We want to sell a complete microphone boom arm set to people who stream, podcast or sit in calls all day: a desk-clamped arm, a condenser microphone in a shock mount, and a pop filter. Most of them have a crowded desk and won't drill it. Plan on 50,000 sets a year. I need the factory cost at about 28 euros a set, so please spend money only where the user feels it.

It has to fit desks from 10 to 35 mm thick, reach 700 mm in from the desk edge, and turn all the way round so it can be parked behind a screen. You pull the microphone over with one hand, 10 N or so, let go, and it stays there. It should keep its tilt when you raise or lower it. Some buyers will fit their own microphone and mount, so the arm has to hold anything from 0.5 to 0.7 kg at its end, on the usual 3/8-16 and 5/8-27 stand threads. The clamp mustn't rock with the arm stretched right out. Keep the whole set under 2 kg, because we ship by parcel.

Our microphone plugs into an ordinary mixer: three-pin XLR, 48 V phantom power. Its cable shouldn't dangle off the arm. Typing and knocks on the desk shouldn't reach the recording, and the microphone should come out of its mount without tools. The pop filter needs at least 120 mm of clear screen so nobody has to aim at it, and it should stay where you put it. It's all for dry indoor use.

The designer's answer:

## What 0.7 kg at arm's length does

The worst case is the arm stretched out level with the heaviest head. The head's 0.7 kg hangs about 0.9 m from the swivel, and about 0.87 kg of arm and filter averages 0.6 m. That makes 6.2 + 5.1 = 11 N m on the clamp. A sideways push of 10 N at 0.85 m adds 8.5 N m across the arm.

The head may weigh 0.5 or 0.7 kg. On a 405 mm stage that difference is 0.2 × 9.81 × 0.405 = 0.8 N m, so no fixed balance suits every head. Something adjustable must hold the remainder.

## Reaching 700 mm and staying put

| Option | At the brief's limits | Verdict |
|---|---|---|
| One 800 mm boom | the head stays on an 800 mm arc and comes closer only by rising | out |
| Two stages, friction only | the upper stage carries about 4 N m; raising it takes 2 × 4 / 0.405 = 20 N | out, limit 10 N |
| Two stages, counterweight | 4 N m on a 150 mm tail needs 2.7 kg | out, limit 2 kg |
| Two stages, springs plus friction | springs carry most of the load, friction the rest | chosen |

The stages are 360 and 405 mm between pivots. With the offsets at base and elbow, the head pivot reaches 30 + 360 + 11 + 405 = 806 mm from the swivel.

Each stage is a pair of parallel tubes between plates, with pivots 31 to 32 mm apart. The plates keep their angle as the stage swings, and so does the microphone. A single tube per stage would be cheaper, but the head would tip with every move.

The tubes are 9 mm square with 1 mm walls. The sideways push puts half of 8.5 N m on each lower tube, about 140 MPa at the pivot holes, which S235 takes with its yield of 235. Aluminium would save about 0.25 kg, but the mass limit has room, so cost decides for steel.

## Springs outside, friction in the pivots

With the upper stage level, its springs pull on a 31 mm lever: 4 N m / (2 × 0.031 m) = 65 N each. They run from the top elbow pivot to an anchor 210 mm along the bottom tube. The lower springs run from ears bent out of the base cheeks to an anchor 160 mm along the front tube. Springs of 10 mm don't fit in a 7 mm tube bore, and a larger tube with pulleys would cost more, so they stay outside.

Sixteen shouldered nylon washers do two jobs. Their shanks bush the tubes, and their flanges rub on the plates. A stage has eight rubbing faces: 8 × 320 N × 0.2 × 3.2 mm = 1.6 N m. Lock nuts set this, and a wing knob at the elbow lets the user trim the upper stage. The knob's wings stand on a tall hub, because a spring passes beneath them when the upper stage is low.

## Gripping the desk without drilling

Two flat steel jaws are welded to a thick socket tube, 43 mm apart. The pad takes 4 mm, which leaves 39 mm. A hand puts 1.5 N m on the M6 screw: 1.5 / (0.2 × 0.006) = 1,250 N.

With the arm leaning over the desk, the reaction moves 9 mm toward the tongue's end, so the root carries 1,250 N × 30 mm. The load gathers toward the 18 mm socket, so I count only 25 mm of the tongue's width. On a section 25 × 6 mm that is 250 MPa, and S355 is rated at 355. A 5 mm jaw would see 360. A 10 N push down at the arm's end raises the 250 to about 310. A harder hand spoils that: at 1.9 N m, 38 N on the handle slid 50 mm out, the root sees 355 under the same push. The tongue must be thicker or the handle shorter.

The tongue is 40 mm wide because the arm may also stretch along the desk edge. There its own 11 N m and a 10 N push down at its end make 20 N m. The tongue holds 1,250 N × 20 mm = 25 N m before it rocks; one 25 mm wide would hold only 16 N m.

The arm stands on a 10.5 mm pin, 33 mm deep in the socket. It turns freely, and a side screw locks it. Bending at the rim is 11 N m / 114 mm³ = 97 MPa, or about 175 MPa with the same push down. The yield of the welded C10C has still to be set against that.

## Head, shock mount and microphone

A tilt block between the head plates carries a 3/8-16 stud. A brass adapter on it gives 5/8-27, and a threaded collar jams it in the chosen direction.

The microphone sits in a split spring-steel cage lined with foam. Two crossed grips open the cage by hand. The cage hangs only on two stretched elastic loops inside a 92 mm ring. Rubber bushes would be smaller, but a few millimetres of rubber is much stiffer than cord spanning that gap.

The microphone has a die-cast frame that carries connector, board and capsule. A 43 mm sawn steel tube slides over it, held by a screwed base ring. This avoids a large cast housing. The cable runs inside one tube of each stage.

## A filter that can be pushed aside

Two fabric screens lie 8 mm apart on one hoop. Each is glued to the hoop and drawn taut over a raised edge by a snap-in ring. A bought 400 mm gooseneck carries the hoop from a clamp on the arm.

## Materials and processes at 50,000 a year

| Pieces | Material | Process and what it asks |
|---|---|---|
| Jaws, filter clamp | S355 | blank, tap; inside bend radius 1.25 thicknesses |
| Cheeks; elbow and head plates | S235; DC01 | blank and pierce, bend the cheeks' ears; one elbow plate and one head plate serve both sides |
| Tubes, sleeve, socket | S235 | saw, drill and slot stock sections |
| Pin, stud, clamp screw, knob bolts, spring collars | C10C | cold head, roll the threads; no undercuts but the stud's groove |
| Handle | 23MnB4 | head one end, upset the other in place |
| Springs; cage | spring steel | coil; blank and roll |
| Tilt block, knuckle, microphone frame, base ring, grille frame | zinc | die cast with draft; cut the threads |
| Collar and adapter | brass | turn |
| Friction washers; wing knobs | PA6-GF30; PA6 | mould |
| Round knobs, hoop, neck cap, screen rings | ABS | mould; both round knobs share one outside shape |
| Mesh | brass | press and pierce |
| Outer ring, pad; ring lug | S235; DC01 | blank; roll the ring and weld it at the lug, press the pad to a dish |
| Liners; screens, grille cloth | foam; fabric | die-cut; stretch and trim |
| Grommets; capsule holder | TPE; rubber | mould |
| Board | FR4 | etch and solder |

Screws, nuts, gooseneck, elastic loops, capsule, connectors and cable are bought.

## Order of assembly

1. Weld and coat clamp and base. Run in the screw, peen on the pad, fit the handle and upset its free end.
2. Press washers into the tubes and bolt up the lower stage, elbow, upper stage and head. Thread the cable before its far plug is soldered on.
3. Set the friction, then hook on the springs.
4. Build the microphone, shock mount and filter separately and fit them last.

## Check against the brief

| Target | Verdict |
|---|---|
| Desks 10 to 35 mm | met: 8 to 39 mm |
| 700 mm reach | met: head pivot about 795 mm from the desk edge |
| Full turn | met: the pin has no stop |
| Stays put, 0.5 to 0.7 kg | to be tested |
| About 10 N by hand | to be tested; estimate (1.6 + 1.6) N m / 0.36 m = 9 N |
| Keeps its tilt | met by the parallel tubes; the tilt joint's grip with 0.7 kg to be tested |
| Stand threads | met: both |
| Clamp doesn't rock | met: along the desk edge 1,250 N × 20 mm = 25 N m holds the arm's own 11 N m and a 10 N push down at its end as well (20 N m) |
| Under 2 kg | met: 1.7 kg |
| XLR, 48 V | connector met; the board's circuit has yet to be designed, then sound and supply to be tested |
| Cable doesn't dangle | met along both stages; short loops remain at elbow and head |
| Desk knocks | to be tested |
| Microphone out without tools | met by the grips; pinch force to be tested |
| 120 mm of clear screen | met: 136 mm |
| Filter stays put | missed when straight and level |
| Dry indoor use | met: made steel pieces are painted, plated or blackened |
| 28 euros | not costed, which must be done before release; steel tubes, outside springs, shared plates and the sawn sleeve serve it |

The weak spots, which I accept except where I name a change or test:

- **Upper stage raised high.** About 55 degrees above level, its springs fall an estimated 0.9 N m short, and friction in four pivots must hold the rest. The estimate is 1.6 N m; a test with 0.7 kg must confirm it.
- **Bare arm.** Take a 0.7 kg head off the level arm, and 0.7 × 9.81 × 0.405 = 2.8 N m of spare spring pull beats that friction: the arm jumps up. Buyers must be told to raise it first.
- **Gooseneck.** It holds 0.3 N m. Straight and level, filter and neck need an estimated 0.47 N m, so it droops. Curled back toward the microphone, it holds: 0.15 kg × 9.81 × 0.14 m = 0.2 N m. We must buy a stiffer one that holds at least 0.6 N m; if it is thicker or heavier, its ends, the 0.47 N m and the load on the upper springs have to be worked out again.
- **Spring hooks.** At an estimated 96 N the upper hooks see 1.17 × 16 × 96 × 8.4 / (π × 1.6³) = 1,170 MPa in bending, where 1.17 allows for the wire's curve. Their life needs a test.
- **Plain base pin.** With the side screw slack, the arm lifts out. Even with a 0.5 kg head, 1.37 × 9.81 = 13 N keeps it down, more than the 10 N that moves the microphone, but a harder pull frees it. The pin needs a groove that the slack screw still catches.
- **Shock mount.** It is sized for our 43 mm body, not for 47 mm microphones.

I haven't yet put the stiffer gooseneck, the pin's groove, the clamp's change or the board's circuit into the model that follows. That holds up its release.

design.py (build123d, millimetres) builds the pieces and their assembly, and ends with product, the parts list, where each made piece names the folder of its shop programs. Its other words: bodies: what moves as one, the first standing still; joins: how the copies of a body hold; joints: a tree, each at 0 in the pose drawn; holds_by: the pair that keeps a setting, or hand, or load; flexible: thin and springy; stops: copies that meet at the end of a range; loops: pins that close a linkage; springs: their two ends; cables: drawn only; order: each copy with the way it comes from, and how far; show: about six seconds of the product at work; stands: false if it is held, hung or bolted down; mounted: what a wall, door or bench holds; in_place: wound, tied or threaded where it sits; yearly: how many are made in a year; spec: the ratings, loads, sizes and flows of such a product. Part 1 of 2:

FILE: design.py
"""Desk-clamped boom arm with condenser microphone, shock mount and pop filter."""
from math import acos, cos, degrees, radians, sin

from build123d import *


DRAFT = 1
LOW = (Align.CENTER, Align.CENTER, Align.MIN)
HIGH = (Align.CENTER, Align.CENTER, Align.MAX)

CLAMP_TURN, LOWER_ANGLE, UPPER_ANGLE, TILT, MIC_TURN, HANDLE_TURN = 56, 113, -3.5, 26, 15, 50

# Desk clamp
JAW_T, JAW_W, JAW_OPEN = 6, 22, 43
TONGUE_W, TONGUE_END, SCREW_X, SADDLE_ANGLE = 40, 50, 30, 60
SOCKET_D, SOCKET_BORE, SOCKET_LEAD, SOCKET_PROUD, LOCK_DROP = 18, 10.8, 0.5, 1, 8
DESK, DESK_MIN = 11, 8  # opening as set, and the thinnest desk
SCREW_D, SCREW_BLANK, EYE_D, EYE_L, EYE_HOLE = 6, 5.35, 8, 8, 4.2
TIP_D, TIP_L, PEEN_D, PEEN_H = 4, 2.3, 5.5, 1  # peened tip
PAD_D, PAD_FLOOR, PAD_RIM, PAD_H, PAD_T, PAD_HOLE = 23, 9, 3, 4, 2, 4.3
HANDLE_D, HANDLE_L, HANDLE_END, HANDLE_END_H, HANDLE_OFF = 4, 54, 6.5, 2.5, 5
KNOB_D, KNOB_H, KNOB_FLOOR, FLUTES = 15, 8, 2, 8
LOCK_BOLT_L, FILTER_BOLT_L, BOLT_AF, BOLT_HEAD_H = 10, 40, 7, 2.8
SCREW_L = JAW_OPEN + JAW_T - DESK_MIN - PAD_H
JAW_TOP = JAW_T + DESK + PAD_H + SCREW_L + EYE_L
SOCKET_TOP, SOCKET_L = JAW_TOP + SOCKET_PROUD, JAW_OPEN + 2 * (JAW_T + SOCKET_PROUD)

# Arm
TUBE, TUBE_WALL, TUBE_R, TUBE_END = 9, 1, 1.2, 4.5
LOWER_L, UPPER_L, LOWER_ANCHOR, UPPER_ANCHOR = 360, 405, 160, 210
SHEET, CHEEK_T, PIVOT_HOLE = 1.5, 2, 4.2
PLATE_HOLE = 4.3  # M4 clearance in the cheeks and elbow plates, ISO 273 fine
WASHER_D, WASHER_T, TUBE_HOLE, BUSH_BORE, BUSH_TIGHT = 9, 0.8, 5.8, 4.1, 0.08  # shouldered friction washers that bush the tubes
INNER = TUBE / 2 + WASHER_T
OUTER = INNER + SHEET
FORK_IN = INNER + 0.15  # the welded cheeks leave room for the paint on them and on the tubes
SLOT_L, SLOT_W, SLOT_AT = 16, 5.6, 15  # cable slots
GROMMET_LIP, GROMMET_WALL, CABLE_D = 0.7, 0.7, 4
PIN_D, PIN_IN, PIN_OUT, PIN_LEAD, THRUST_D, THRUST_H = 10.5, 33, 16, 1.5, 15, 2  # swivel pin and its thrust collar
FRONT_PIVOT, ELBOW_STEP, UPPER_PAIR, HEAD_REACH = Vector(30, 7), Vector(11, 8), Vector(0, 31), 31
LOWER_PAIR = Vector(-23, 22)
EAR_LINE, EAR_ANGLE, EAR_HOLE, EAR_HOLE_D = 24, 55, Vector(35.5, 41.5), 4.5
EAR_FROM, EAR_TO = 24, 47
EAR_BEND = radians(EAR_ANGLE) * 1.38 * CHEEK_T  # length of the bend in the flat
CHEEK = [(-1.5, 0, 1), (36.5, 0, 5), (36.5, 12, 6), (22, EAR_FROM - 4, 2.5), (22, EAR_FROM, 1.9), (27.5, EAR_FROM, 2), (41, 38, 4),
         (41, EAR_TO, 6), (21, EAR_TO, 2), (14, 35.5, 4), (1, 35.5, 5), (-1.5, 10, 5)]
ELBOW = [(-4, -9, 6), (17, 1, 6), (17, 47, 7), (-22, 43, 14), (-31, 21, 8), (-19, 12, 10)]
HEAD_PLATE = [(-6, -9.5, 5.5), (44, 15.5, 5.5), (-6, 40.5, 5.5), (-6, 27, 4), (12, 15.5, 5), (-6, 4, 4)]
COLLAR_D, COLLAR_L, NECK_D, NECK_L = 8, 9.5, 5.4, 2.5
SPRING_D, LOWER_WIRE, UPPER_WIRE, LOWER_COILS, UPPER_COILS = 10, 1.5, 1.6, 64, 92
WING_SPAN, WING_H, WING_T, HUB_D, HUB_L, HUB_BORE = 26, 7, 3.5, 11.5, 20, 8.2
NUT_L, NUT_PROUD, WAVE_T = 7, 0.5, 0.5  # each wing knob bears with its brass nut on a wave washer
CUP_HEAD_D, CUP_HEAD_H, DOME_R, KNOB_BOLT_L, KNOB_THREAD_L = 8, 2.2, 6, 20, 9
SQUARE, SQUARE_L, SQUARE_R = 4, 1.3, 0.7  # the square neck that keeps a knob's bolt from turning

# Tilt stud; standard microphone-stand faces 3/8-16 UNC and 5/8-27 UNS
UNC, UNC_PITCH, UNS, UNS_PITCH = 9.525, 25.4 / 16, 15.875, 25.4 / 27
BLOCK = [(-5.5, -6, 5), (11.5, -6, 1.5), (11.5, 7, 1), (-5.5, 7, 5)]
BLOCK_TOP, STUD_X = 7, 6.5
STUD_D, STUD_PLAIN, STUD_L = 8.5, 20, 37
TAIL_D, TAIL_L, TAIL_GROOVE_D, TAIL_GROOVE = 6, 10.5, 5, (-8.5, -6.5)  # knurled and grooved tail, cast into the block
JAM_D, JAM_H, JAM_AT = 14, 4, 23
FLANGE_D, FLANGE_H, ADAPTER_L, RELIEF_D, RELIEF_L, COIN_SLOT = 17, 1.5, 10, 14.5, 2, 2  # adapter

# Shock mount
CUP_D, CUP_H, CUP_THREAD, CUP_DRILL, CUP_DEPTH = 19.5, 14, 10.5, 14.95, 12.5
FORK_D, FORK_W, FORK_PIVOT, FORK_PLAY, LUG_T, LUG_R = 16, 14, 28, 0.4, 3, 7
SPACER_D, SPACER_L, SPACER_HOLE, WING_SCREW_L = 8, 10, 8.3, 20  # the wing screw presses the lug on the far cheek through a spacer
RING_R, RING_T, RING_H, RING_OFF, RING_NECK = 46, 2.5, 7, 60, 5
TAB_W, TAB_HEAD_W, TAB_HEAD_H, TABS = 4, 8, 2.5, 4
CAGE_R, CAGE_T, CAGE_H, CAGE_GAP, CAGE_NECK = 23.7, 0.8, 46, 30, 5
CAGE_SPRING = 20  # degrees by which the split closes once the microphone is out
BAND_H, WINDOW_ANGLE, WINDOW_R, CORD_D = 10, 60, 2, 2
FOAM_T, LINER_GAP = 3, CAGE_GAP + 10  # foam liners
GRIP_L, GRIP_H, GRIP_Z, GRIP_R, GRIP_ANGLE, GRIP_PAD, GRIP_CORNER = 11, 11, 0.5, 3.2, 75, 5.5, 2.5  # the crossed grips spread the cage

# Microphone: heights from its lower end
MIC_D, MIC_WALL, MIC_SEAT, SLEEVE_FROM, DECK_Z, DECK_T = 43, 2, 41, 11, 83, 4
SPIGOT_R = MIC_D / 2 - MIC_WALL - 0.2
MIC_TAIL_D, MIC_TAIL_L, MIC_THREAD_L, XLR_BORE, XLR_DEPTH = 22, 28, 10, 16, 17  # M22x1 tail and three-pin XLR bay
RAIL_IN, RAIL_OUT, RAIL_T = 15, 19, 6  # frame
BOARD_W, BOARD_H, BOARD_T, BOARD_Z, BOARD_HOLES = 36, 40, 1.6, 54, 27
INSERT_H, INSERT_SCREW_Z, LATCH_Z, LATCH_HOLE = 10, 22.5, 14, 4
KEYWAY_W, KEYWAY_R, KEYWAY_END = 2, 9, 19  # keyway of the XLR shell (IEC 61076-2-103), in line with the latch; it also turns and stops the insert
XLR_PINS = [(0, -4.06), (0, 4.06), (-3.8, 0)]  # XLR contacts 1, 2 and 3 to IEC 61076-2-103
BOSS_X, STEM_HOLE, STEM_D, PEG_Y, PEG_D = 16, 5, 8, 5.5, 2.5  # a peg beside the stem aims the capsule
WIRE_HOLE_Y, WIRE_HOLE, WIRE_POCKET, WIRE_PANEL = -10, 5, 10, 1.5  # seat of the grommet for the capsule's leads
HEAD_R, HEAD_TOP, GRILLE_H, LEDGE_H, ARCH_W, ARCH_T = 22, 140, 8, 5, 7, 2.5
MESH_IN, MESH_T, MESH_HOLE, MESH_PITCH = 1.1, 0.4, 3.1, 3.8
MESH_INDEX, MESH_RISES = 32, (8, 45, 90)  # gang punches for wall, shoulder and crown, and the turn between their strokes
CLOTH_T = 0.5  # cloth behind the mesh keeps out spit and dust
GLUE, SEAT_DRAFT = 0.1, 2  # bond line round the mesh, and the draft of its seat in the collar
CAPSULE_D, CAPSULE_H, CAPSULE_Z, CAPSULE_LIP = 25, 7, 114, 0.8
PLUG_D, PLUG_L, BOOT_L, BOOT_SEAT, BOOT_IN = 18, 44, 18, 10, 6  # seat of the boot

# Pop filter
HOOP_R, HOOP_W, HOOP_WALL, WEB_T, SCREEN_R, SCREEN_T = 76, 14, 2, 3, 68, 0.5
SEAM = 0.3  # step round the middle of the rim
DRUM_W, DRUM_TOP, RIB_W = 1.5, 4, 1.8  # each ring's rib draws its screen tight over a drum edge of the hoop
LIP, LIPS, LIP_ARC, LIP_WINDOW, SCREEN_SQUEEZE = 0.6, 6, 12, 1.6, 0.2  # snap lips, each over a window in the web
GATE_FLAT = 0.7  # a flat on each ring's snap bead keeps the gate's stub off the hoop
NECK_W, NECK_END, NECK_SCREW, NECK_GAP = 22, 91, (86.5, 7.5), 0.3
POCKET_X, POCKET_L = 80, 5
BUSH_D, BUSH_L, BUSH_LIP = 10, 9, 1  # threaded bush for the gooseneck, squeezed between the neck's two halves
FILTER_AT, FILTER_LEAN, FILTER_TWIST, FILTER_SPIN = (148, 0, 115), 8.5, -3.5, -15
GOOSE_D, GOOSE_PITCH, GOOSE_BORE, GOOSE_STRAIGHT = 8, 2.5, 4, 15
END_D, END_L, END_THREAD, END_THREAD_L = 11, 14, 8, 10
CLIP_T, CLIP_W, CLIP_R, CLIP_OPEN, CLIP_BACK, CLIP_REACH, CLIP_AT, BOSS_DROP, BEND_RATIO = 4, 22, 2, 35, 11, 7, 22.5, 18, 1.25
CAP_D, CAP_L, CAP_FLOOR, CAP_BORE = 8.5, 10, 2, 3.95  # spreads the thumb screw's push over the tube


def rounded(corners):
    """A polygon from (x, y) or (x, y, radius) corners."""
    with BuildSketch() as shape:
        Polygon(*[c[:2] for c in corners], align=None)
        for x, y, r in (c for c in corners if len(c) == 3):
            fillet(shape.vertices().sort_by_distance((x, y, 0))[0], r)
    return shape.sketch


def mirrored(half):
    return [(c[0], -c[1], *c[2:]) for c in reversed(half)]


def both_sides(half):
    return half + mirrored(half)


def turned(corners, arc=360):
    """A body of revolution about z from (radius, z) corners."""
    with BuildPart() as body:
        with BuildSketch(Plane.XZ):
            add(rounded(corners))
        revolve(axis=Axis.Z, revolution_arc=arc)
    return body.part


def band(r0, r1, z0, z1, arc=360):
    return turned([(r0, z0), (r1, z0), (r1, z1), (r0, z1)], arc)


def lean(height, angle=DRAFT):
    return height * sin(radians(angle))


def plate(corners, holes, thickness=SHEET, hole_d=PIVOT_HOLE, squares=()):
    with BuildPart() as part:
        with BuildSketch():
            add(rounded(corners))
            for place in holes:
                with Locations(place):
                    Circle(hole_d / 2, mode=Mode.SUBTRACT)
            for place in squares:
                add(rounded(square_hole(place)), mode=Mode.SUBTRACT)
        extrude(amount=thickness)
    return part.part


def square_hole(place):
    return [(place.X + u * PIVOT_HOLE / 2, place.Y + v * PIVOT_HOLE / 2, SQUARE_R) for u, v in ((-1, -1), (1, -1), (1, 1), (-1, 1))]


def c_section(t, gap, reach):
    """A strip bent twice to a C that opens toward +x; its back is on x = 0, its top on y = 0."""
    r = BEND_RATIO * t
    return rounded([(reach, 0), (0, 0, r + t), (0, -gap - 2 * t, r + t), (reach, -gap - 2 * t),
                    (reach, -gap - t), (t, -gap - t, r), (t, -t, r), (reach, -t)])


# ---- Desk clamp

def jaw_outline(width, end, corner):
    """A flat jaw whose saddle fits round the socket."""
    horn = Vector(SOCKET_D / 2, -0.5).rotate(Axis.Z, -SADDLE_ANGLE)
    half = [(horn.X, horn.Y), (horn.X, -width / 2, 1.5), (end, -width / 2, corner)]
    return both_sides(half) + [(SOCKET_D / 2 / cos(radians(SADDLE_ANGLE)), 0, SOCKET_D / 2)]


TONGUE, LOWER_JAW = jaw_outline(TONGUE_W, TONGUE_END, 7), jaw_outline(JAW_W, SCREW_X + 9, 9)


def make_clamp_tongue():
    return plate(TONGUE, [], JAW_T)


def make_clamp_jaw():
    return plate(LOWER_JAW, [(SCREW_X, 0)], JAW_T, SCREW_D)


def make_socket():
    with BuildPart() as socket:
        Cylinder(SOCKET_D / 2, SOCKET_L, align=HIGH)
        CounterSinkHole(SOCKET_BORE / 2, SOCKET_BORE / 2 + SOCKET_LEAD, counter_sink_angle=90)
        with Locations(Location((0, 0, -LOCK_DROP), (0, -90, 0))):
            Cylinder(2, SOCKET_D, align=LOW, mode=Mode.SUBTRACT)  # M4
    return socket.part


SCREW_EYE = [(SCREW_BLANK / 2, -SCREW_L), (EYE_D / 2, -SCREW_L), (EYE_D / 2, 0.4 - SCREW_L - EYE_L), (EYE_D / 2 - 0.4, -SCREW_L - EYE_L), (0, -SCREW_L - EYE_L)]
TIP_BLANK = TIP_L + PEEN_H * (PEEN_D / TIP_D) ** 2


def make_clamp_screw(peened=True):
    with BuildPart() as screw:
        add(turned([(0, 0), (SCREW_D / 2, 0), (SCREW_D / 2, 1 - SCREW_L), (SCREW_BLANK / 2, 1 - SCREW_L)] + SCREW_EYE))
        Cylinder(TIP_D / 2, TIP_L if peened else TIP_BLANK, align=LOW)
        if peened:
            with Locations((0, 0, TIP_L)):
                Cylinder(PEEN_D / 2, PEEN_H, align=LOW)
        with Locations(Location((0, 0, -SCREW_L - EYE_L / 2), (0, 90, 0))):
            Hole(EYE_HOLE / 2)
    return screw.part


def pad_dish():
    """The room above the underside of the pad, run on past its flat rim."""
    rise = PAD_H - PAD_T
    return turned([(0, 0), (PAD_FLOOR / 2, 0, 4), (PAD_D / 2 - PAD_RIM, rise, 4), (PAD_D, rise), (PAD_D, 2 * PAD_H), (0, 2 * PAD_H)])


def make_pad():
    with BuildPart() as pad:
        add(pad_dish())
        add(Pos(0, 0, PAD_T) * pad_dish(), mode=Mode.SUBTRACT)
        Cylinder(PAD_D / 2, 2 * PAD_H, align=LOW, mode=Mode.INTERSECT)
        Hole(PAD_HOLE / 2)
    return pad.part


HANDLE_HEAD = [(r, -HANDLE_L / 2 - z) for r, z in ((0, HANDLE_END_H), (HANDLE_END / 2 - 0.6, HANDLE_END_H), (HANDLE_END / 2, HANDLE_END_H - 0.6),
                                                   (HANDLE_END / 2, 0), (HANDLE_D / 2, 0))]
HANDLE_TAIL = [(r, HANDLE_L / 2 + 6.3) for r in (HANDLE_D / 2, 0)]


def make_handle(upset=True):
    with BuildPart() as handle:
        add(turned(HANDLE_HEAD + (mirrored(HANDLE_HEAD) if upset else HANDLE_TAIL)))
    return handle.part


def make_hex_bolt(length):
    """ISO 4017 M4."""
    with BuildPart() as bolt:
        with BuildSketch():
            RegularPolygon(BOLT_AF / 2, 6, major_radius=False)
        extrude(amount=BOLT_HEAD_H)
        add(turned([(0, 0), (2, 0), (2, 0.5 - length), (1.5, -length), (0, -length)]))
    return bolt.part


def make_knob():
    with BuildSketch() as rim:
        Circle(KNOB_D / 2)
        with PolarLocations(KNOB_D / 2 + 1, FLUTES, 180 / FLUTES):
            Circle(1.9, mode=Mode.SUBTRACT)
    with BuildPart() as knob:
        for z, size in ((0, KNOB_D), (KNOB_H, KNOB_D - 2 * lean(KNOB_H, 1.5))):
            with BuildSketch(Plane.XY.offset(z - KNOB_FLOOR)):
                add(rim.sketch)
                scale(by=size / KNOB_D)
        loft()
        add(make_hex_bolt(LOCK_BOLT_L), mode=Mode.SUBTRACT)
    return knob.part


def make_filter_knob():
    return make_knob()


# ---- Arm

PIN_TIP = -THRUST_H - PIN_IN
PIN = [(0, PIN_TIP), (PIN_D / 2 - PIN_LEAD, PIN_TIP), (PIN_D / 2, PIN_TIP + PIN_LEAD), (PIN_D / 2, -THRUST_H), (THRUST_D / 2, -THRUST_H),
       (THRUST_D / 2, 0), (FORK_IN, 0), (FORK_IN, PIN_OUT), (0, PIN_OUT)]


def make_base_pin():
    with BuildPart() as pin:
        add(turned(PIN))
    return pin.part


CHEEK_HOLES = [FRONT_PIVOT, FRONT_PIVOT + LOWER_PAIR]
EAR_AXIS = Axis((EAR_LINE, 0, 2 * CHEEK_T), (0, -1, 0))
EAR_PLACE = Pos(EAR_AXIS.position) * Rot(0, -EAR_ANGLE, 0) * Pos(-EAR_AXIS.position) * Pos(-EAR_BEND, 0, 0)


def make_near_cheek():
    with BuildPart() as blank:
        with BuildSketch():
            add(rounded(CHEEK))
            with Locations(*CHEEK_HOLES):
                Circle(PLATE_HOLE / 2, mode=Mode.SUBTRACT)
            with Locations(EAR_HOLE):
                Circle(EAR_HOLE_D / 2, mode=Mode.SUBTRACT)
        extrude(amount=CHEEK_T)
    beyond = Pos(EAR_LINE, EAR_FROM - 2) * Box(40, 40, 10, align=(Align.MIN, Align.MIN, Align.CENTER))
    with BuildPart() as cheek:
        add(blank.part)
        add(beyond, mode=Mode.SUBTRACT)
        revolve(cheek.faces().filter_by(Plane.YZ.offset(EAR_LINE)).sort_by(Axis.Y)[-1], EAR_AXIS, EAR_ANGLE)
        add(EAR_PLACE * (blank.part & Pos(EAR_BEND, 0) * beyond))
    return cheek.part


def make_far_cheek():
    return mirror(make_near_cheek(), Plane.XY)


ELBOW_HOLES = [Vector(0, 0), LOWER_PAIR, ELBOW_STEP + UPPER_PAIR, ELBOW_STEP]  # the last hole of each plate is square
HEAD_HOLES = [Vector(0, 0), UPPER_PAIR, UPPER_PAIR / 2 + Vector(HEAD_REACH, 0)]


def make_elbow_plate():
    return plate(ELBOW, ELBOW_HOLES[:-1], hole_d=PLATE_HOLE, squares=ELBOW_HOLES[-1:])


def make_head_plate():
    return plate(HEAD_PLATE, HEAD_HOLES[:-1], squares=HEAD_HOLES[-1:])


REAR_SLOTS = [(SLOT_AT, 1), (LOWER_L - SLOT_AT, -1)]  # place along the tube, and its face
TOP_SLOTS = [(SLOT_AT, 1), (UPPER_L - SLOT_AT, 1)]


def tube(length, anchors=(), slots=()):
    with BuildPart() as part:
        with BuildSketch(Plane.YZ.offset(-TUBE_END)):
            RectangleRounded(TUBE, TUBE, TUBE_R)
            offset(amount=-TUBE_WALL, mode=Mode.SUBTRACT)
        extrude(amount=length + 2 * TUBE_END)
        with BuildSketch(Plane.XZ):
            with Locations((0, 0), (length, 0)):
                Circle(TUBE_HOLE / 2)
            for x in anchors:
                with Locations((x, 0)):
                    Circle(PIVOT_HOLE / 2)
        extrude(amount=TUBE, both=True, mode=Mode.SUBTRACT)
        for x, face in slots:
            with BuildSketch():
                with Locations((x, 0)):
                    SlotOverall(SLOT_L, SLOT_W)
            extrude(amount=face * TUBE, mode=Mode.SUBTRACT)
    return part.part


def make_rear_tube():
    return tube(LOWER_L, slots=REAR_SLOTS)


def make_front_tube():
    return tube(LOWER_L, anchors=[LOWER_ANCHOR])


def make_top_tube():
    return tube(UPPER_L, slots=TOP_SLOTS)


def make_bottom_tube():
    return tube(UPPER_L, anchors=[UPPER_ANCHOR])


def make_friction_washer():
    """Its shank is pressed into the tube, where it faces the opposite one and backs the walls."""
    shank, end = (TUBE_HOLE + BUSH_TIGHT) / 2, 0.1 - TUBE / 2
    with BuildPart() as washer:
        add(turned([(0, WASHER_T), (WASHER_D / 2 - 0.4, WASHER_T), (WASHER_D / 2, WASHER_T / 2), (WASHER_D / 2, 0), (shank, 0),
                    (shank, -TUBE_WALL - 0.5), (shank - 0.15, end), (0, end)]))
        Hole(BUSH_BORE / 2)
    return washer.part


def make_knob_bolt():
    """An M4 cup-square bolt whose neck is shorter than a plate is thick."""
    with BuildPart() as bolt:
        with Locations((0, 0, CUP_HEAD_H - DOME_R)):
            Sphere(DOME_R)
        Cylinder(CUP_HEAD_D / 2, CUP_HEAD_H, align=LOW, mode=Mode.INTERSECT)
        Cylinder(2, KNOB_BOLT_L, align=HIGH)
        with BuildSketch():
            RectangleRounded(SQUARE, SQUARE, SQUARE_R)
        extrude(amount=-SQUARE_L)
    return bolt.part


def make_grommet():
    with BuildPart() as grommet:
        for z, height, grow in ((0, 1, 2 * GROMMET_LIP), (-TUBE_WALL, TUBE_WALL, 0), (-TUBE_WALL - 0.8, 0.8, GROMMET_LIP)):
            with BuildSketch(Plane.XY.offset(z)):
                SlotOverall(SLOT_L + grow, SLOT_W + grow)
                SlotOverall(SLOT_L - 2 * GROMMET_WALL, SLOT_W - 2 * GROMMET_WALL, mode=Mode.SUBTRACT)
            extrude(amount=height)
    return grommet.part


COLLAR = [(COLLAR_D / 2, 0), (COLLAR_D / 2, COLLAR_L - NECK_L), (NECK_D / 2, COLLAR_L - NECK_L), (NECK_D / 2, COLLAR_L), (0, COLLAR_L)]

def make_spring_collar():
    with BuildPart() as collar:
        add(turned([(0, 0)] + COLLAR))
        Hole(PIVOT_HOLE / 2)
    return collar.part

def spring(length, wire_d):
    eye, wire = (SPRING_D - wire_d) / 2, wire_d / 2
    with BuildPart() as coil:
        add(band(eye - wire, eye + wire, 2 * eye - wire / 2, length - 2 * eye + wire / 2))
        for end, inward in ((0, 1), (length, -1)):
            with Locations(Location((0, 0, end + inward * eye), (90, 0, 0))):
                Torus(eye, wire)
            with Locations((0, 0, end + inward * (2 * eye + wire / 2))):
                Box(2 * eye, 1.5 * wire_d, wire_d)
        Cylinder(SPRING_D, length, align=LOW, mode=Mode.INTERSECT)
    return coil.part


def make_lower_spring():
    return spring(LOWER_SPRING_L, LOWER_WIRE)


def make_upper_spring():
    return spring(UPPER_SPRING_L, UPPER_WIRE)


def make_wing_knob():
    with BuildPart() as knob:
        Cone(HUB_D / 2, HUB_D / 2 + lean(HUB_L), HUB_L, align=LOW)
        with BuildSketch(Plane.XY.offset(HUB_L)):
            SlotOverall(WING_SPAN, WING_T)
        extrude(amount=-WING_H, taper=3 * DRAFT)
        add(Pos(0, 0, -NUT_PROUD) * make_wing_knob_nut(), mode=Mode.SUBTRACT)
        with Locations((0, 0, NUT_L - NUT_PROUD)):
            Cone(HUB_BORE / 2, HUB_BORE / 2 + lean(HUB_L), HUB_L, align=LOW, mode=Mode.SUBTRACT)
        Hole(PIVOT_HOLE / 2)
    return knob.part


# ---- Tilt stud

STUD_SEAT = Pos(STUD_X, BLOCK_TOP, 0) * Rot(-90, 0, 0)


def make_tilt_block():
    with BuildPart() as block:
        with BuildSketch():
            add(rounded(BLOCK))
            Circle(PIVOT_HOLE / 2, mode=Mode.SUBTRACT)
        extrude(amount=INNER, both=True, taper=1.5 * DRAFT)
        add(STUD_SEAT * make_stud(), mode=Mode.SUBTRACT)
    return block.part


STUD_TAIL = [(0, -TAIL_L), (TAIL_D / 2 - 0.3, -TAIL_L), (TAIL_D / 2, 1 - TAIL_L), (TAIL_D / 2, 0), (STUD_D / 2, 0)]


def make_stud():
    with BuildPart() as stud:
        add(turned(STUD_TAIL + [(STUD_D / 2, STUD_PLAIN), (UNC / 2, STUD_PLAIN), (UNC / 2, STUD_L), (0, STUD_L)]))
        add(band(TAIL_GROOVE_D / 2, TAIL_D, *TAIL_GROOVE), mode=Mode.SUBTRACT)
    return stud.part


def make_jam_collar():
    with BuildPart() as collar:
        Cylinder(JAM_D / 2, JAM_H, align=LOW)
        chamfer(collar.edges().group_by(Axis.Z)[-1], 0.3)
        Hole(UNC / 2)
    return collar.part


def make_adapter():
    with BuildPart() as adapter:
        add(turned([(0, 0), (FLANGE_D / 2, 0), (FLANGE_D / 2, FLANGE_H), (RELIEF_D / 2, FLANGE_H), (RELIEF_D / 2, FLANGE_H + RELIEF_L),
                    (UNS / 2, FLANGE_H + RELIEF_L), (UNS / 2, ADAPTER_L), (0, ADAPTER_L)]))
        chamfer(adapter.edges().group_by(Axis.Z)[-1], 0.6)
        Hole(UNC / 2)
        Box(2 * FLANGE_D, COIN_SLOT, COIN_SLOT, align=LOW, mode=Mode.SUBTRACT)
    return adapter.part


# ---- Shock mount

CUP_POINT = CUP_DEPTH + 0.3 * CUP_DRILL


def cup_core():
    return turned([(0, 0), (CUP_DRILL / 2 - 0.2, 0), (CUP_DRILL / 2 - 0.6, CUP_DEPTH - 0.2), (0, CUP_POINT - 0.5)])


def make_knuckle(tapped=True):
    top, floor = FORK_PIVOT + FORK_D / 2, FORK_PIVOT - LUG_R - 1.5
    with BuildPart() as knuckle:
        with BuildSketch(Plane.XY.offset(CUP_H)):
            Circle(FORK_D / 2)
            Rectangle(FORK_D, FORK_W + 2 * lean(FORK_PIVOT - CUP_H), mode=Mode.INTERSECT)
        extrude(amount=top - CUP_H, taper=DRAFT)
        with BuildSketch(Plane.XZ):
            with Locations((0, FORK_PIVOT - FORK_D)):
                SlotCenterToCenter(2 * FORK_D, FORK_D + 0.2, rotation=90)
        extrude(amount=FORK_D, both=True, mode=Mode.INTERSECT)
        add(turned([(0, 0), (CUP_D / 2, 0), (CUP_D / 2 - lean(CUP_H), CUP_H - 1, 2), (FORK_W / 2 - 1, CUP_H + 3), (0, CUP_H + 3)]))
        with BuildSketch(Plane.XY.offset(floor)):
            with Locations((0, -FORK_PLAY / 2)):
                Rectangle(2 * FORK_D, LUG_T + FORK_PLAY)
        extrude(amount=top - floor, taper=-0.55, mode=Mode.SUBTRACT)
        if tapped:
            add(turned([(0, 0), (UNS / 2, 0), (UNS / 2, CUP_THREAD), (CUP_DRILL / 2, CUP_THREAD), (CUP_DRILL / 2, CUP_DEPTH), (0, CUP_POINT)]), mode=Mode.SUBTRACT)
            with Locations(Location((0, 0, FORK_PIVOT), (90, 0, 0))):
                Cylinder(2, FORK_D * 2, mode=Mode.SUBTRACT)  # M4 in the far cheek
                Cylinder(SPACER_HOLE / 2, FORK_D, align=LOW, mode=Mode.SUBTRACT)
        else:
            add(cup_core(), mode=Mode.SUBTRACT)
    return knuckle.part


LUG = both_sides([(-LUG_R, -LUG_R, LUG_R - 0.5), (RING_OFF - RING_R - 5, -LUG_R, 6), (RING_OFF - RING_R, -RING_H / 2 - 1, 1.5)])


def make_ring_lug():
    return plate(LUG, [(0, 0)], LUG_T)


def hook_tab(edge, neck):
    """Half of a T-shaped tab that rises from a strip's edge."""
    return [(edge, -TAB_W / 2), (edge + neck, -TAB_W / 2, 0.5), (edge + neck, -TAB_HEAD_W / 2, 1), (edge + neck + TAB_HEAD_H, -TAB_HEAD_W / 2, 1)]


def hook_tabs(r0, r1, edge, neck, first):
    """The tabs on both edges of a rolled strip."""
    with BuildPart() as tab:
        with BuildSketch(Plane((r0 - 2, 0, 0), (0, 0, 1), (1, 0, 0))):
            add(rounded(both_sides(hook_tab(edge, neck))))
        extrude(amount=r1 - r0 + 4)
        add(band(r0, r1, edge, edge + 2 * neck), mode=Mode.INTERSECT)
    return [Rot(0, 0, first + k * 360 / TABS) * Rot(flip, 0, 0) * tab.part for k in range(TABS) for flip in (0, 180)]


def make_outer_ring():
    with BuildPart() as ring:
        add(band(RING_R - RING_T, RING_R, -RING_H / 2, RING_H / 2))
        add(hook_tabs(RING_R - RING_T, RING_R, RING_H / 2, RING_NECK, 180 / TABS))
    return ring.part


def cage_grip():
    """A tongue that runs on from one end of the cage across its split, and turns outward as a finger pad."""
    middle = CAGE_R + CAGE_T / 2
    with BuildPart() as grip:
        with BuildLine() as path:
            leg = Line((middle, 0), (middle, -GRIP_L))
            turn = JernArc(leg @ 1, leg % 1, GRIP_R + CAGE_T / 2, GRIP_ANGLE)
            PolarLine(turn @ 1, GRIP_PAD, direction=turn % 1)
        with BuildSketch(Plane.XZ):
            with Locations((middle, GRIP_Z + GRIP_H / 2)):
                Rectangle(CAGE_T, GRIP_H)
        sweep(path=path.wire())
        fillet(grip.faces().sort_by(Axis.X)[-1].edges().sort_by(SortBy.LENGTH)[:2], GRIP_CORNER)
    return Rot(0, 0, CAGE_GAP / 2) * grip.part


def make_cage():
    """Its split lies on +x."""
    outer = CAGE_R + CAGE_T
    with BuildPart() as cage:
        add(band(CAGE_R, outer, -CAGE_H / 2, CAGE_H / 2, 360 - CAGE_GAP), rotation=(0, 0, CAGE_GAP / 2))
        window = band(CAGE_R - 1, outer + 1, BAND_H - CAGE_H / 2, CAGE_H / 2 - BAND_H, WINDOW_ANGLE)
        window = window.fillet(WINDOW_R, [e for e in window.edges().filter_by(GeomType.LINE) if abs(e.length - CAGE_T - 2) < 0.01])
        for k in range(1, TABS):
            add(window, rotation=(0, 0, k * 360 / TABS - WINDOW_ANGLE / 2), mode=Mode.SUBTRACT)
        add(hook_tabs(CAGE_R, outer, CAGE_H / 2, CAGE_NECK, 180 / TABS))
        add([Rot(flip, 0, 0) * cage_grip() for flip in (0, 180)])
    return cage.part


def make_liner():
    with BuildPart() as liner:
        add(band(CAGE_R - FOAM_T, CAGE_R, -BAND_H / 2, BAND_H / 2, 360 - LINER_GAP), rotation=(0, 0, LINER_GAP / 2))
    return liner.part


CORD_RING_Z, CORD_CAGE_Z = RING_H / 2 + RING_NECK / 2 - 0.3, CAGE_H / 2 + CAGE_NECK - CORD_D / 2


def make_elastic_cord():
    """A stretched loop that runs in turn behind a cage tab and round a ring tab."""
    side, points = TAB_W / 2 + CORD_D / 2, []
    for k in range(TABS):
        for turn, r, z in ((0, CAGE_R - CORD_D / 2, CORD_CAGE_Z), (180 / TABS, RING_R + CORD_D / 2, CORD_RING_Z)):
            points += [Vector(r, y, z).rotate(Axis.Z, k * 360 / TABS + turn) for y in (-side, side)]
    with BuildPart() as loop:
        with BuildLine() as path:
            FilletPolyline(*points, radius=1.3, close=True)
        with BuildSketch(path.wire() ^ 0):
            Circle(CORD_D / 2)
        sweep(path=path.wire())
    return loop.part


# ---- Microphone

DECK_HOLES = [(-BOSS_X, 0, 2.7), (BOSS_X, 0, 2.7), (0, 0, STEM_HOLE), (0, PEG_Y, PEG_D), (0, WIRE_HOLE_Y, WIRE_HOLE)]
WIRE_SEAT = Pos(0, WIRE_HOLE_Y, DECK_Z - DECK_T + WIRE_PANEL)


def wire_pocket():
    return WIRE_SEAT * turned([(0, 0), (WIRE_POCKET / 2, 0, 0.5), (WIRE_POCKET / 2 + lean(DECK_T, 2), DECK_T), (0, DECK_T)])


def xlr_key(start, end, play=0, taper=0):
    with BuildPart() as key:
        with BuildSketch(Plane.XY.offset(start)):
            with Locations((XLR_BORE / 2 - 2, 0)):
                RectangleRounded(2 * (KEYWAY_R - play - XLR_BORE / 2 + 2), KEYWAY_W - 2 * play, 0.4)
        extrude(amount=end - start, taper=taper)
    return key.part


def keyway():
    return xlr_key(0, KEYWAY_END, -lean(KEYWAY_END, 0.5), 0.5)


def bay_core():
    return turned([(0, 0), (XLR_BORE / 2 - 0.3, 0), (XLR_BORE / 2 - 0.7, MIC_TAIL_L + 2), (0, MIC_TAIL_L + 2)]) + keyway()


def make_mic_frame(drilled=True):
    deck, yoke = DECK_Z - DECK_T, MIC_TAIL_L - 8
    with BuildPart() as frame:
        with BuildSketch(Plane.YZ):
            add(rounded([(-RAIL_OUT, DECK_Z - 1), (-RAIL_OUT, yoke, 5), (RAIL_OUT, yoke, 5), (RAIL_OUT, DECK_Z - 1), (RAIL_IN, DECK_Z - 1),
                         (RAIL_IN, yoke + 5, 2), (-RAIL_IN, yoke + 5, 2), (-RAIL_IN, DECK_Z - 1)]))
            with Locations((0, BOARD_Z)):
                with GridLocations(BOARD_HOLES + 2, 0, 2, 1):
                    RectangleRounded(8, 7, 2.5)
        extrude(amount=RAIL_T / 2, both=True, taper=2 * DRAFT)
        with BuildPart():
            with BuildSketch(Plane.XZ):
                Polygon((-MIC_D, DECK_Z), (-MIC_D, deck + lean(MIC_D, 0.7)), (0, deck), (MIC_D, deck + lean(MIC_D, 0.7)), (MIC_D, DECK_Z), align=None)
            extrude(amount=MIC_D, both=True)
            Cylinder(SPIGOT_R, DECK_Z, align=LOW, mode=Mode.INTERSECT)
        add(turned([(0, 0), (MIC_TAIL_D / 2 - 0.7, 0), (MIC_TAIL_D / 2, 0.7), (MIC_TAIL_D / 2, MIC_TAIL_L - 1), (XLR_BORE / 2 + 1, MIC_TAIL_L), (0, MIC_TAIL_L + 1)]))
        add(wire_pocket(), mode=Mode.SUBTRACT)
        if not drilled:
            add(band(MIC_TAIL_D / 2 - 1, MIC_TAIL_D / 2 + 0.4, 0, MIC_THREAD_L + 2))  # stock for turning
            add(bay_core(), mode=Mode.SUBTRACT)
            return frame.part
        Cylinder(XLR_BORE / 2, MIC_TAIL_L + 2, align=LOW, mode=Mode.SUBTRACT)
        add(keyway(), mode=Mode.SUBTRACT)
        for x, y, d in DECK_HOLES:
            with Locations((x, y, DECK_Z)):
                Cylinder(d / 2, DECK_T, align=HIGH, mode=Mode.SUBTRACT)
        with BuildSketch(Plane.YZ):
            with Locations((0, INSERT_SCREW_Z)):
                Circle(1.35)
            with Locations((0, LATCH_Z)):
                Circle(LATCH_HOLE / 2)
        extrude(amount=MIC_TAIL_D, mode=Mode.SUBTRACT)
        with Locations(Plane.YZ * Pos(0, BOARD_Z)):
            with GridLocations(BOARD_HOLES, 0, 2, 1):
                Cylinder(1.25, RAIL_T, mode=Mode.SUBTRACT)  # M2.5
    return frame.part


def make_sleeve():
    with BuildPart() as sleeve:
        add(band(MIC_D / 2 - MIC_WALL, MIC_D / 2, SLEEVE_FROM, DECK_Z))
    return sleeve.part


BASE_THREAD_L = 7.5


def make_base_ring(tapped=True):
    bore = [(MIC_TAIL_D / 2, BASE_THREAD_L), (MIC_TAIL_D / 2, 0)] if tapped else [(MIC_TAIL_D / 2 - 0.7, BASE_THREAD_L), (MIC_TAIL_D / 2 - 1, 0)]
    with BuildPart() as ring:
        add(turned([(14.5, 0, 4), (MIC_D / 2 - 1.5, 5.5, 6), (MIC_D / 2 - 0.03, SLEEVE_FROM - 1.5), (MIC_D / 2, SLEEVE_FROM), (SPIGOT_R, SLEEVE_FROM), (SPIGOT_R - 0.05, SLEEVE_FROM + 3),
                    (SPIGOT_R - 1.5, SLEEVE_FROM + 3), (SPIGOT_R - 1.7, 6.5, 2), (13.3, 2, 0.8), (13, BASE_THREAD_L)] + bore))
    return ring.part


def head_outline(inset, start):
    """Half the section of the microphone's head, inset from the outside of its arch."""
    r = HEAD_R - inset
    return [(0, start), (r - (start - DECK_Z) * 0.5 / 23, start), (r - 0.5, DECK_Z + 23, 150 - inset),
            (r - 5.5 + inset * 0.135, HEAD_TOP - inset, 10 - inset), (0, HEAD_TOP - inset)]


def arch_slab():
    with BuildPart() as slab:
        with BuildSketch(Plane.XY.offset(DECK_Z)):
            Rectangle(ARCH_W, 3 * HEAD_R)
        extrude(amount=HEAD_TOP - DECK_Z + 1, taper=DRAFT)
    return slab.part


def make_grille_frame(tapped=True):
    ledge, rim, foot = DECK_Z + LEDGE_H, DECK_Z + GRILLE_H, HEAD_R - MESH_IN
    seat = turned([(0, ledge), (foot, ledge), (foot + lean(rim - ledge, SEAT_DRAFT), rim), (0, rim)])
    with BuildPart() as grille:
        add(turned(head_outline(0, DECK_Z)))
        for room in (seat, band(0, HEAD_R + 1, rim, HEAD_TOP + 1)):
            add(room - arch_slab(), mode=Mode.SUBTRACT)
        add(turned(head_outline(ARCH_T, DECK_Z)), mode=Mode.SUBTRACT)
        with BuildSketch(Plane.XY.offset(DECK_Z)):
            with GridLocations(2 * BOSS_X + 2, 0, 2, 1):
                SlotOverall(7.5, 5.5)  # screw bosses
        extrude(amount=LEDGE_H, taper=-2 * DRAFT)
        if tapped:
            with Locations((-BOSS_X, 0, DECK_Z), (BOSS_X, 0, DECK_Z)):
                Cylinder(1.25, LEDGE_H, align=LOW, mode=Mode.SUBTRACT)  # M2.5
    return grille.part


def mesh_holes():
    """Middle and punching direction of each hole, in staggered rows."""
    outline = rounded(head_outline(MESH_IN + MESH_T / 2, DECK_Z + GRILLE_H))
    line = Wire(outline.edges().filter_by(lambda e: e.center().X > 1 and e.center().Y > DECK_Z + GRILLE_H + 1))
    start, holes = line.param_at_point(line.vertices().sort_by(Axis.Y)[0].center()), []
    for row in range(int(line.length / MESH_PITCH / 0.87)):
        at = abs(start - (row + 0.5) * MESH_PITCH * 0.87 / line.length)
        (r, z, _), slope = line @ at, ((line % at) * (1 - 2 * start)).get_angle(Vector(0, 1))
        edge, rise = ARCH_W / 2 + MESH_HOLE / 2 + 0.3, min(MESH_RISES, key=lambda a: abs(a - slope))
        if r > edge:
            step, most = degrees(MESH_PITCH / r), degrees(acos(edge / r))
            for turn in (step * (k + row % 2 / 2) for k in range(-20, 20)):
                if abs(turn) < most:
                    holes.append((Vector(r, 0, z).rotate(Axis.Z, turn), toward(rise, 1).rotate(Axis.Z, MESH_INDEX * round(turn / MESH_INDEX))))
    return holes


def head_shell(inset, thickness, start, beside):
    """Half a shell inside the head, cut off beside the arch."""
    with BuildPart() as shell:
        add(turned(head_outline(inset, start), 180), rotation=(0, 0, -90))
        add(turned(head_outline(inset + thickness, DECK_Z)), mode=Mode.SUBTRACT)
        add(beside, mode=Mode.SUBTRACT)
    return shell.part


def make_mesh():
    with BuildPart() as mesh:
        add(head_shell(MESH_IN, MESH_T, DECK_Z + LEDGE_H + GLUE, Pos(GLUE, 0, 0) * arch_slab()))
        with Locations(*[Plane(at, z_dir=way) for at, way in mesh_holes()]):
            Cylinder(MESH_HOLE / 2, 2, mode=Mode.SUBTRACT)
    return mesh.part


def make_grille_cloth():
    return head_shell(MESH_IN + MESH_T, CLOTH_T, DECK_Z + LEDGE_H + 1, Box(ARCH_W + 2 * GLUE, 3 * HEAD_R, 2 * HEAD_TOP))


def make_capsule_holder():
    # a rubber stem that isolates the capsule
    deck, r = DECK_Z - DECK_T, STEM_HOLE / 2
    with BuildPart() as holder:
        add(turned([(0, deck - 2.5), (r - 0.5, deck - 2.5), (r + 0.6, deck - 0.5), (r + 0.6, deck), (r, deck), (r, DECK_Z), (7, DECK_Z),
                    (7, DECK_Z + 1.5), (STEM_D / 2, DECK_Z + 4), (STEM_D / 2, CAPSULE_Z - CAPSULE_D / 2), (0, CAPSULE_Z - CAPSULE_D / 2)]))
        with Locations((0, PEG_Y, DECK_Z)):
            Cylinder(PEG_D / 2, DECK_T - 1, align=HIGH)
        with BuildSketch(Plane.YZ):
            with Locations((0, CAPSULE_Z)):
                Circle(CAPSULE_D / 2 + 2)
                Circle(CAPSULE_D / 2 - CAPSULE_LIP, mode=Mode.SUBTRACT)
        extrude(amount=CAPSULE_H / 2 + 1, both=True)
        with Locations(Plane.YZ * Pos(0, CAPSULE_Z)):
            Cylinder(CAPSULE_D / 2 - 0.2, CAPSULE_H, mode=Mode.SUBTRACT)
    return holder.part


def make_lead_grommet():
    with BuildPart() as grommet:
        add(turned([(1.5, 1.5), (4, 1.5, 0.6), (4, 0, 0.6), (WIRE_HOLE / 2, 0), (WIRE_HOLE / 2, -WIRE_PANEL), (4, -WIRE_PANEL, 0.6),
                    (4, -WIRE_PANEL - 1.5, 0.6), (1.5, -WIRE_PANEL - 1.5)]))
    return grommet.part


def make_capsule():
    with BuildPart() as capsule:
        Cylinder(CAPSULE_D / 2, CAPSULE_H)
        fillet(capsule.edges().filter_by(GeomType.CIRCLE), 0.4)
        with Locations((0, 0, -CAPSULE_H / 2)):
            with GridLocations(5, 0, 2, 1):
                Cylinder(1, 0.4, align=HIGH)  # solder pads
    return capsule.part


XLR_PADS = [(-3.6, -16), (0, -16), (3.6, -16)]
CAPSULE_PADS = [(-11, 16), (-7.4, 16)]


def make_board():
    with BuildPart() as board:
        with BuildSketch():
            Rectangle(BOARD_W, BOARD_H)
            with GridLocations(BOARD_HOLES, 0, 2, 1):
                Circle(1.35, mode=Mode.SUBTRACT)
        extrude(amount=BOARD_T)
    return board.part


def make_xlr_insert():
    with BuildPart() as insert:
        Cylinder(XLR_BORE / 2 - 0.05, INSERT_H, align=LOW)
        add(xlr_key(0, KEYWAY_END - XLR_DEPTH, 0.05))
        with Locations(*[(x, y, -11) for x, y in XLR_PINS]):
            Cylinder(1.2, 11 + INSERT_H + 4, align=LOW)
        with Locations(Location((XLR_BORE / 2, 0, INSERT_SCREW_Z - XLR_DEPTH), (0, 90, 0))):
            Cylinder(1.25, 7, align=HIGH, mode=Mode.SUBTRACT)  # M2.5
    return insert.part


def make_xlr_plug():
    r, nose = PLUG_D / 2, XLR_BORE / 2 - 0.1
    with BuildPart() as plug:
        add(turned([(0, XLR_DEPTH), (nose, XLR_DEPTH, 0.5), (nose, -0.5), (r, -0.5, 0.4), (r, -14), (r - 0.4, -14.5), (r - 0.4, -15.5), (r - 0.1, -16),
                    (r - 0.7, -30, 20), (7, -PLUG_L), (BOOT_SEAT / 2, -PLUG_L), (BOOT_SEAT / 2, BOOT_IN - PLUG_L), (0, BOOT_IN - PLUG_L)]))
        add(xlr_key(-0.5, LATCH_Z - 3, 0.15))
        with Locations(*[(x, y, XLR_DEPTH) for x, y in XLR_PINS]):
            Hole(1.2, 12)
        with BuildSketch(Plane.XZ):  # latch
            Polygon((nose - 1, LATCH_Z - 1.1), (nose + 0.6, LATCH_Z - 1.1), (nose + 0.6, LATCH_Z - 0.6), (nose - 0.2, LATCH_Z + 1.1), (nose - 1, LATCH_Z + 1.1), align=None)
        extrude(amount=1.6, both=True)
        with Locations((r, 0, -7)):
            Box(2.5, 4, 7)  # its release button
    return plug.part


def make_plug_boot():
    with BuildPart() as boot:
        add(turned([(CABLE_D / 2, BOOT_IN - PLUG_L), (BOOT_SEAT / 2, BOOT_IN - PLUG_L), (BOOT_SEAT / 2, -PLUG_L), (6.2, -PLUG_L),
                    (4.3, -PLUG_L - BOOT_L, 0.8), (CABLE_D / 2, -PLUG_L - BOOT_L)]))
    return boot.part


# ---- Pop filter

HOOP_BORE, RING_TOP = HOOP_R - HOOP_WALL, HOOP_W / 2
SCREEN_D, DRUM_R, RING_UNDER = 2 * HOOP_BORE - 0.4, SCREEN_R + DRUM_W, DRUM_TOP + SCREEN_T + 0.3
END_SEAT = Pos(NECK_END, 0, 0) * Rot(0, 90, 0)
BUSH_SEAT = END_SEAT * Pos(0, 0, -BUSH_LIP)
NECK_SCREWS = [(NECK_SCREW[0], side * NECK_SCREW[1]) for side in (-1, 1)]

def neck_half(start, gap):
    with BuildPart() as half:
        with BuildSketch(Plane.XY.offset(gap)):
            add(rounded(both_sides([(start, -NECK_W / 2), (NECK_END, -NECK_W / 2, 3)])))
        extrude(amount=HOOP_W / 2 - gap, taper=DRAFT)
        with BuildSketch(Plane.XY.offset(gap)):
            with Locations((POCKET_X, 0)):
                RectangleRounded(POCKET_L, NECK_W - 2 * HOOP_WALL, 1)
        extrude(amount=HOOP_W / 2 - HOOP_WALL - gap, taper=DRAFT, mode=Mode.SUBTRACT)
        with Locations(END_SEAT):
            Cylinder(END_THREAD / 2 + 0.2, BUSH_L, align=HIGH, mode=Mode.SUBTRACT)
        with Locations(BUSH_SEAT):
            Cylinder(BUSH_D / 2, BUSH_L + 1, align=HIGH, mode=Mode.SUBTRACT)
    return half.part


LIP_Z = RING_TOP - 1.2

def at_lips(corners, flip):
    """One arc of a section at each lip of one side; the lips of the two sides are staggered."""
    return [Rot(flip, 0, 0) * Rot(0, 0, (k + 0.25) * 360 / LIPS - LIP_ARC / 2) * turned(corners, LIP_ARC) for k in range(LIPS)]


def make_hoop():
    half = [(SCREEN_R + 0.1, DRUM_TOP, 0.4), (DRUM_R - 0.1, DRUM_TOP, 0.6), (DRUM_R, WEB_T / 2), (HOOP_BORE, WEB_T / 2), (HOOP_BORE + 0.1, RING_TOP)]
    rim = [(HOOP_R - lean(RING_TOP), RING_TOP, 1), (HOOP_R, 0), (HOOP_R - SEAM, 0), (HOOP_R - SEAM - lean(RING_TOP), -RING_TOP, 1)]
    lip = [(HOOP_BORE + 0.5, LIP_Z), (HOOP_BORE, LIP_Z), (HOOP_BORE - LIP, LIP_Z + 0.2), (HOOP_BORE - LIP, LIP_Z + 0.4), (HOOP_BORE + 0.1, RING_TOP), (HOOP_BORE + 0.5, RING_TOP)]
    window = [(HOOP_BORE - LIP_WINDOW, -RING_TOP), (HOOP_BORE + 0.3, -RING_TOP), (HOOP_BORE + 0.15, LIP_Z), (HOOP_BORE - LIP_WINDOW + 0.3, LIP_Z)]
    with BuildPart() as hoop:
        add(turned([(SCREEN_R, 0)] + half + rim + mirrored(half)))
        add(Rot(180, 0, 0) * neck_half(HOOP_BORE + 0.4, 0))
        for flip in (0, 180):
            add(at_lips(lip, flip))
            add(at_lips(window, flip), mode=Mode.SUBTRACT)
        with Locations(*NECK_SCREWS):
            Hole(0.88)
    return hoop.part


def make_neck_cap():
    with BuildPart() as cap:
        add(neck_half(HOOP_R + 0.1, NECK_GAP))
        with Locations(*[(x, y, HOOP_W / 2) for x, y in NECK_SCREWS]):
            CounterBoreHole(1.25, 2.3, 3)
    return cap.part


def make_screen_ring():
    seat, rib = WEB_T / 2 + SCREEN_T - SCREEN_SQUEEZE, DRUM_R + SCREEN_T
    with BuildPart() as ring:
        add(turned([(SCREEN_R, RING_UNDER), (rib, RING_UNDER, 0.4), (rib + 0.1, seat, 0.5), (rib + RIB_W - 0.2, seat), (rib + RIB_W, RING_UNDER, 0.5),
                    (HOOP_BORE - 0.6, RING_UNDER), (HOOP_BORE, LIP_Z - 0.6), (HOOP_BORE, LIP_Z),
                    (HOOP_BORE - LIP, LIP_Z + 0.2), (HOOP_BORE - LIP - 0.05, RING_TOP), (SCREEN_R + 0.1, RING_TOP, 0.8)]))
        split(bisect_by=Plane.YZ.offset(HOOP_BORE - GATE_FLAT), keep=Keep.BOTTOM)
    return ring.part


def drum(grow):
    """The form that a screen is stretched over."""
    floor = WEB_T / 2 + grow
    return turned([(0, -HOOP_W), (SCREEN_D / 2, -HOOP_W), (SCREEN_D / 2, floor), (DRUM_R + grow, floor), (DRUM_R - 0.1 + grow, DRUM_TOP + grow, 0.6 + grow), (0, DRUM_TOP + grow)])


def make_screen():
    with BuildPart() as screen:
        add(drum(SCREEN_T))
        add(drum(0), mode=Mode.SUBTRACT)
    return screen.part


CLIP_L = CLIP_T + CLIP_BACK + CLIP_REACH


def make_filter_clamp():
    """Its origin lies on the axis of the tube that it grips."""
    top, back = TUBE / 2 + CLIP_T, -CLIP_BACK - CLIP_T
    with BuildPart() as clamp:
        with BuildSketch(Plane.YZ):
            with Locations((back, top)):
                add(c_section(CLIP_T, CLIP_OPEN, CLIP_L))
        extrude(amount=CLIP_W / 2, both=True)
        fillet(clamp.edges().filter_by(Axis.Z).group_by(Axis.Y)[-1], CLIP_R)
        Cylinder(2, 2 * CLIP_OPEN, align=HIGH, mode=Mode.SUBTRACT)  # M4
        with Locations(Location((0, 0, -BOSS_DROP), (90, 0, 0))):
            Hole(END_THREAD / 2)  # M8x1
    return clamp.part


def make_thrust_cap():
    with BuildPart() as cap:
        add(turned([(0, 0), (CAP_D / 2, 0, 0.4), (CAP_D / 2, -CAP_L), (CAP_BORE / 2, -CAP_L), (CAP_BORE / 2, -CAP_FLOOR), (0, -CAP_FLOOR)]))
    return cap.part


def make_neck_bush():
    with BuildPart() as bush:
        Cylinder(BUSH_D / 2, BUSH_L, align=HIGH)
        Hole(END_THREAD / 2)
    return bush.part


def make_gooseneck_end():
    with BuildPart() as end:
        add(turned([(0, -END_THREAD_L), (END_THREAD / 2, -END_THREAD_L, 0.5), (END_THREAD / 2, 0), (END_D / 2, 0), (END_D / 2, END_L, 0.8),
                    (GOOSE_D / 2 + 0.05, END_L), (GOOSE_D / 2 + 0.05, 2), (0, 2)]))
        Hole(GOOSE_BORE / 2)
    return end.part


def gooseneck_path():
    """From inside one end to inside the other, in the filter clamp's frame."""
    free = END_L + GOOSE_STRAIGHT
    root, mouth, swing = ((CLIP.inverse() * GOOSE_ROOT * Pos(0, 0, z)).position for z in (2, free, free + 85))
    tip, last, rise = ((CLIP.inverse() * GOOSE_HEAD * Pos(0, 0, z)).position for z in (2, free, free + 79))
    with BuildLine() as path:
        Line(root, mouth)
        Bezier(mouth, swing, (181, -128, 84), (127, -179, -24), rise, last)
        Line(last, tip)
    return path.wire()


def make_gooseneck():
    path = gooseneck_path()
    turns = round(path.length / GOOSE_PITCH)
    places = [Plane(path @ at, (path % at).cross(Vector(0, -1, 1)), path % at) for at in (k / 2 / turns for k in range(2 * turns + 1))]
    ribs = [at * Circle(GOOSE_D / 2 - (0 if k % 2 else 0.45)) for k, at in enumerate(places)]  # each turn of wire shows as a rib
    with BuildPart() as neck:
        loft(ribs, ruled=True, clean=False)
    return neck.part


# ---- Standard parts

def pan_screw(d, length, head, height):
    """ISO 7045 or ISO 7049, with its cross recess."""
    with BuildPart() as screw:
        add(turned([(0, -length), (0.38 * d, -length), (d / 2, 0.12 * d - length), (d / 2, 0), (head / 2, 0), (head / 2, height, 0.55 * height), (0, height)]))
        for turn in (0, 90):
            with BuildSketch(Plane.XY.offset(height)):
                Rectangle(0.55 * head, 0.13 * head, rotation=turn)
            extrude(amount=-0.6 * height, mode=Mode.SUBTRACT)
    return screw.part


def make_lock_nut():
    """ISO 10511 M4."""
    with BuildPart() as nut:
        with BuildSketch():
            RegularPolygon(3.5, 6, major_radius=False)
        extrude(amount=3.2)
        with Locations((0, 0, 3.2)):
            Cone(3.3, 2.8, 1.8, align=LOW)
        Hole(2)
    return nut.part


def make_wing_knob_nut():
    """A hexagon insert M4 with a waist, after DIN 16903."""
    with BuildPart() as nut:
        with BuildSketch():
            RegularPolygon(3.5, 6, major_radius=False)
        extrude(amount=NUT_L)
        add(band(2.9, 5, NUT_L / 2 - 1, NUT_L / 2 + 1), mode=Mode.SUBTRACT)
        Hole(2)
    return nut.part


def make_jam_nut():
    """ISO 4035 M8x1."""
    with BuildPart() as nut:
        with BuildSketch():
            RegularPolygon(6.5, 6, major_radius=False)
        extrude(amount=4)
        Hole(END_THREAD / 2)
    return nut.part


def make_washer(outside=WASHER_D, thickness=WASHER_T):
    """A washer or a spacer for M4."""
    with BuildPart() as washer:
        Cylinder(outside / 2, thickness, align=LOW)
        Hole(2.15)
    return washer.part


def make_wing_screw():
    """DIN 316 M4."""
    with BuildPart() as screw:
        Cone(4, 3.5, 4.6, align=LOW)
        for side in (-1, 1):
            with BuildSketch(Plane.XZ):
                with Locations((side * 6.7, 7.2)):
                    Circle(3.3)
                with Locations((side * 1.75, 2.5)):
                    Rectangle(1.75, 3.2)
                make_hull()
            extrude(amount=1.15, both=True)
        Cylinder(2, WING_SCREW_L, align=HIGH)
    return screw.part


# ---- Places

def upright(v):
    return Vector(v.X, 0, v.Y)
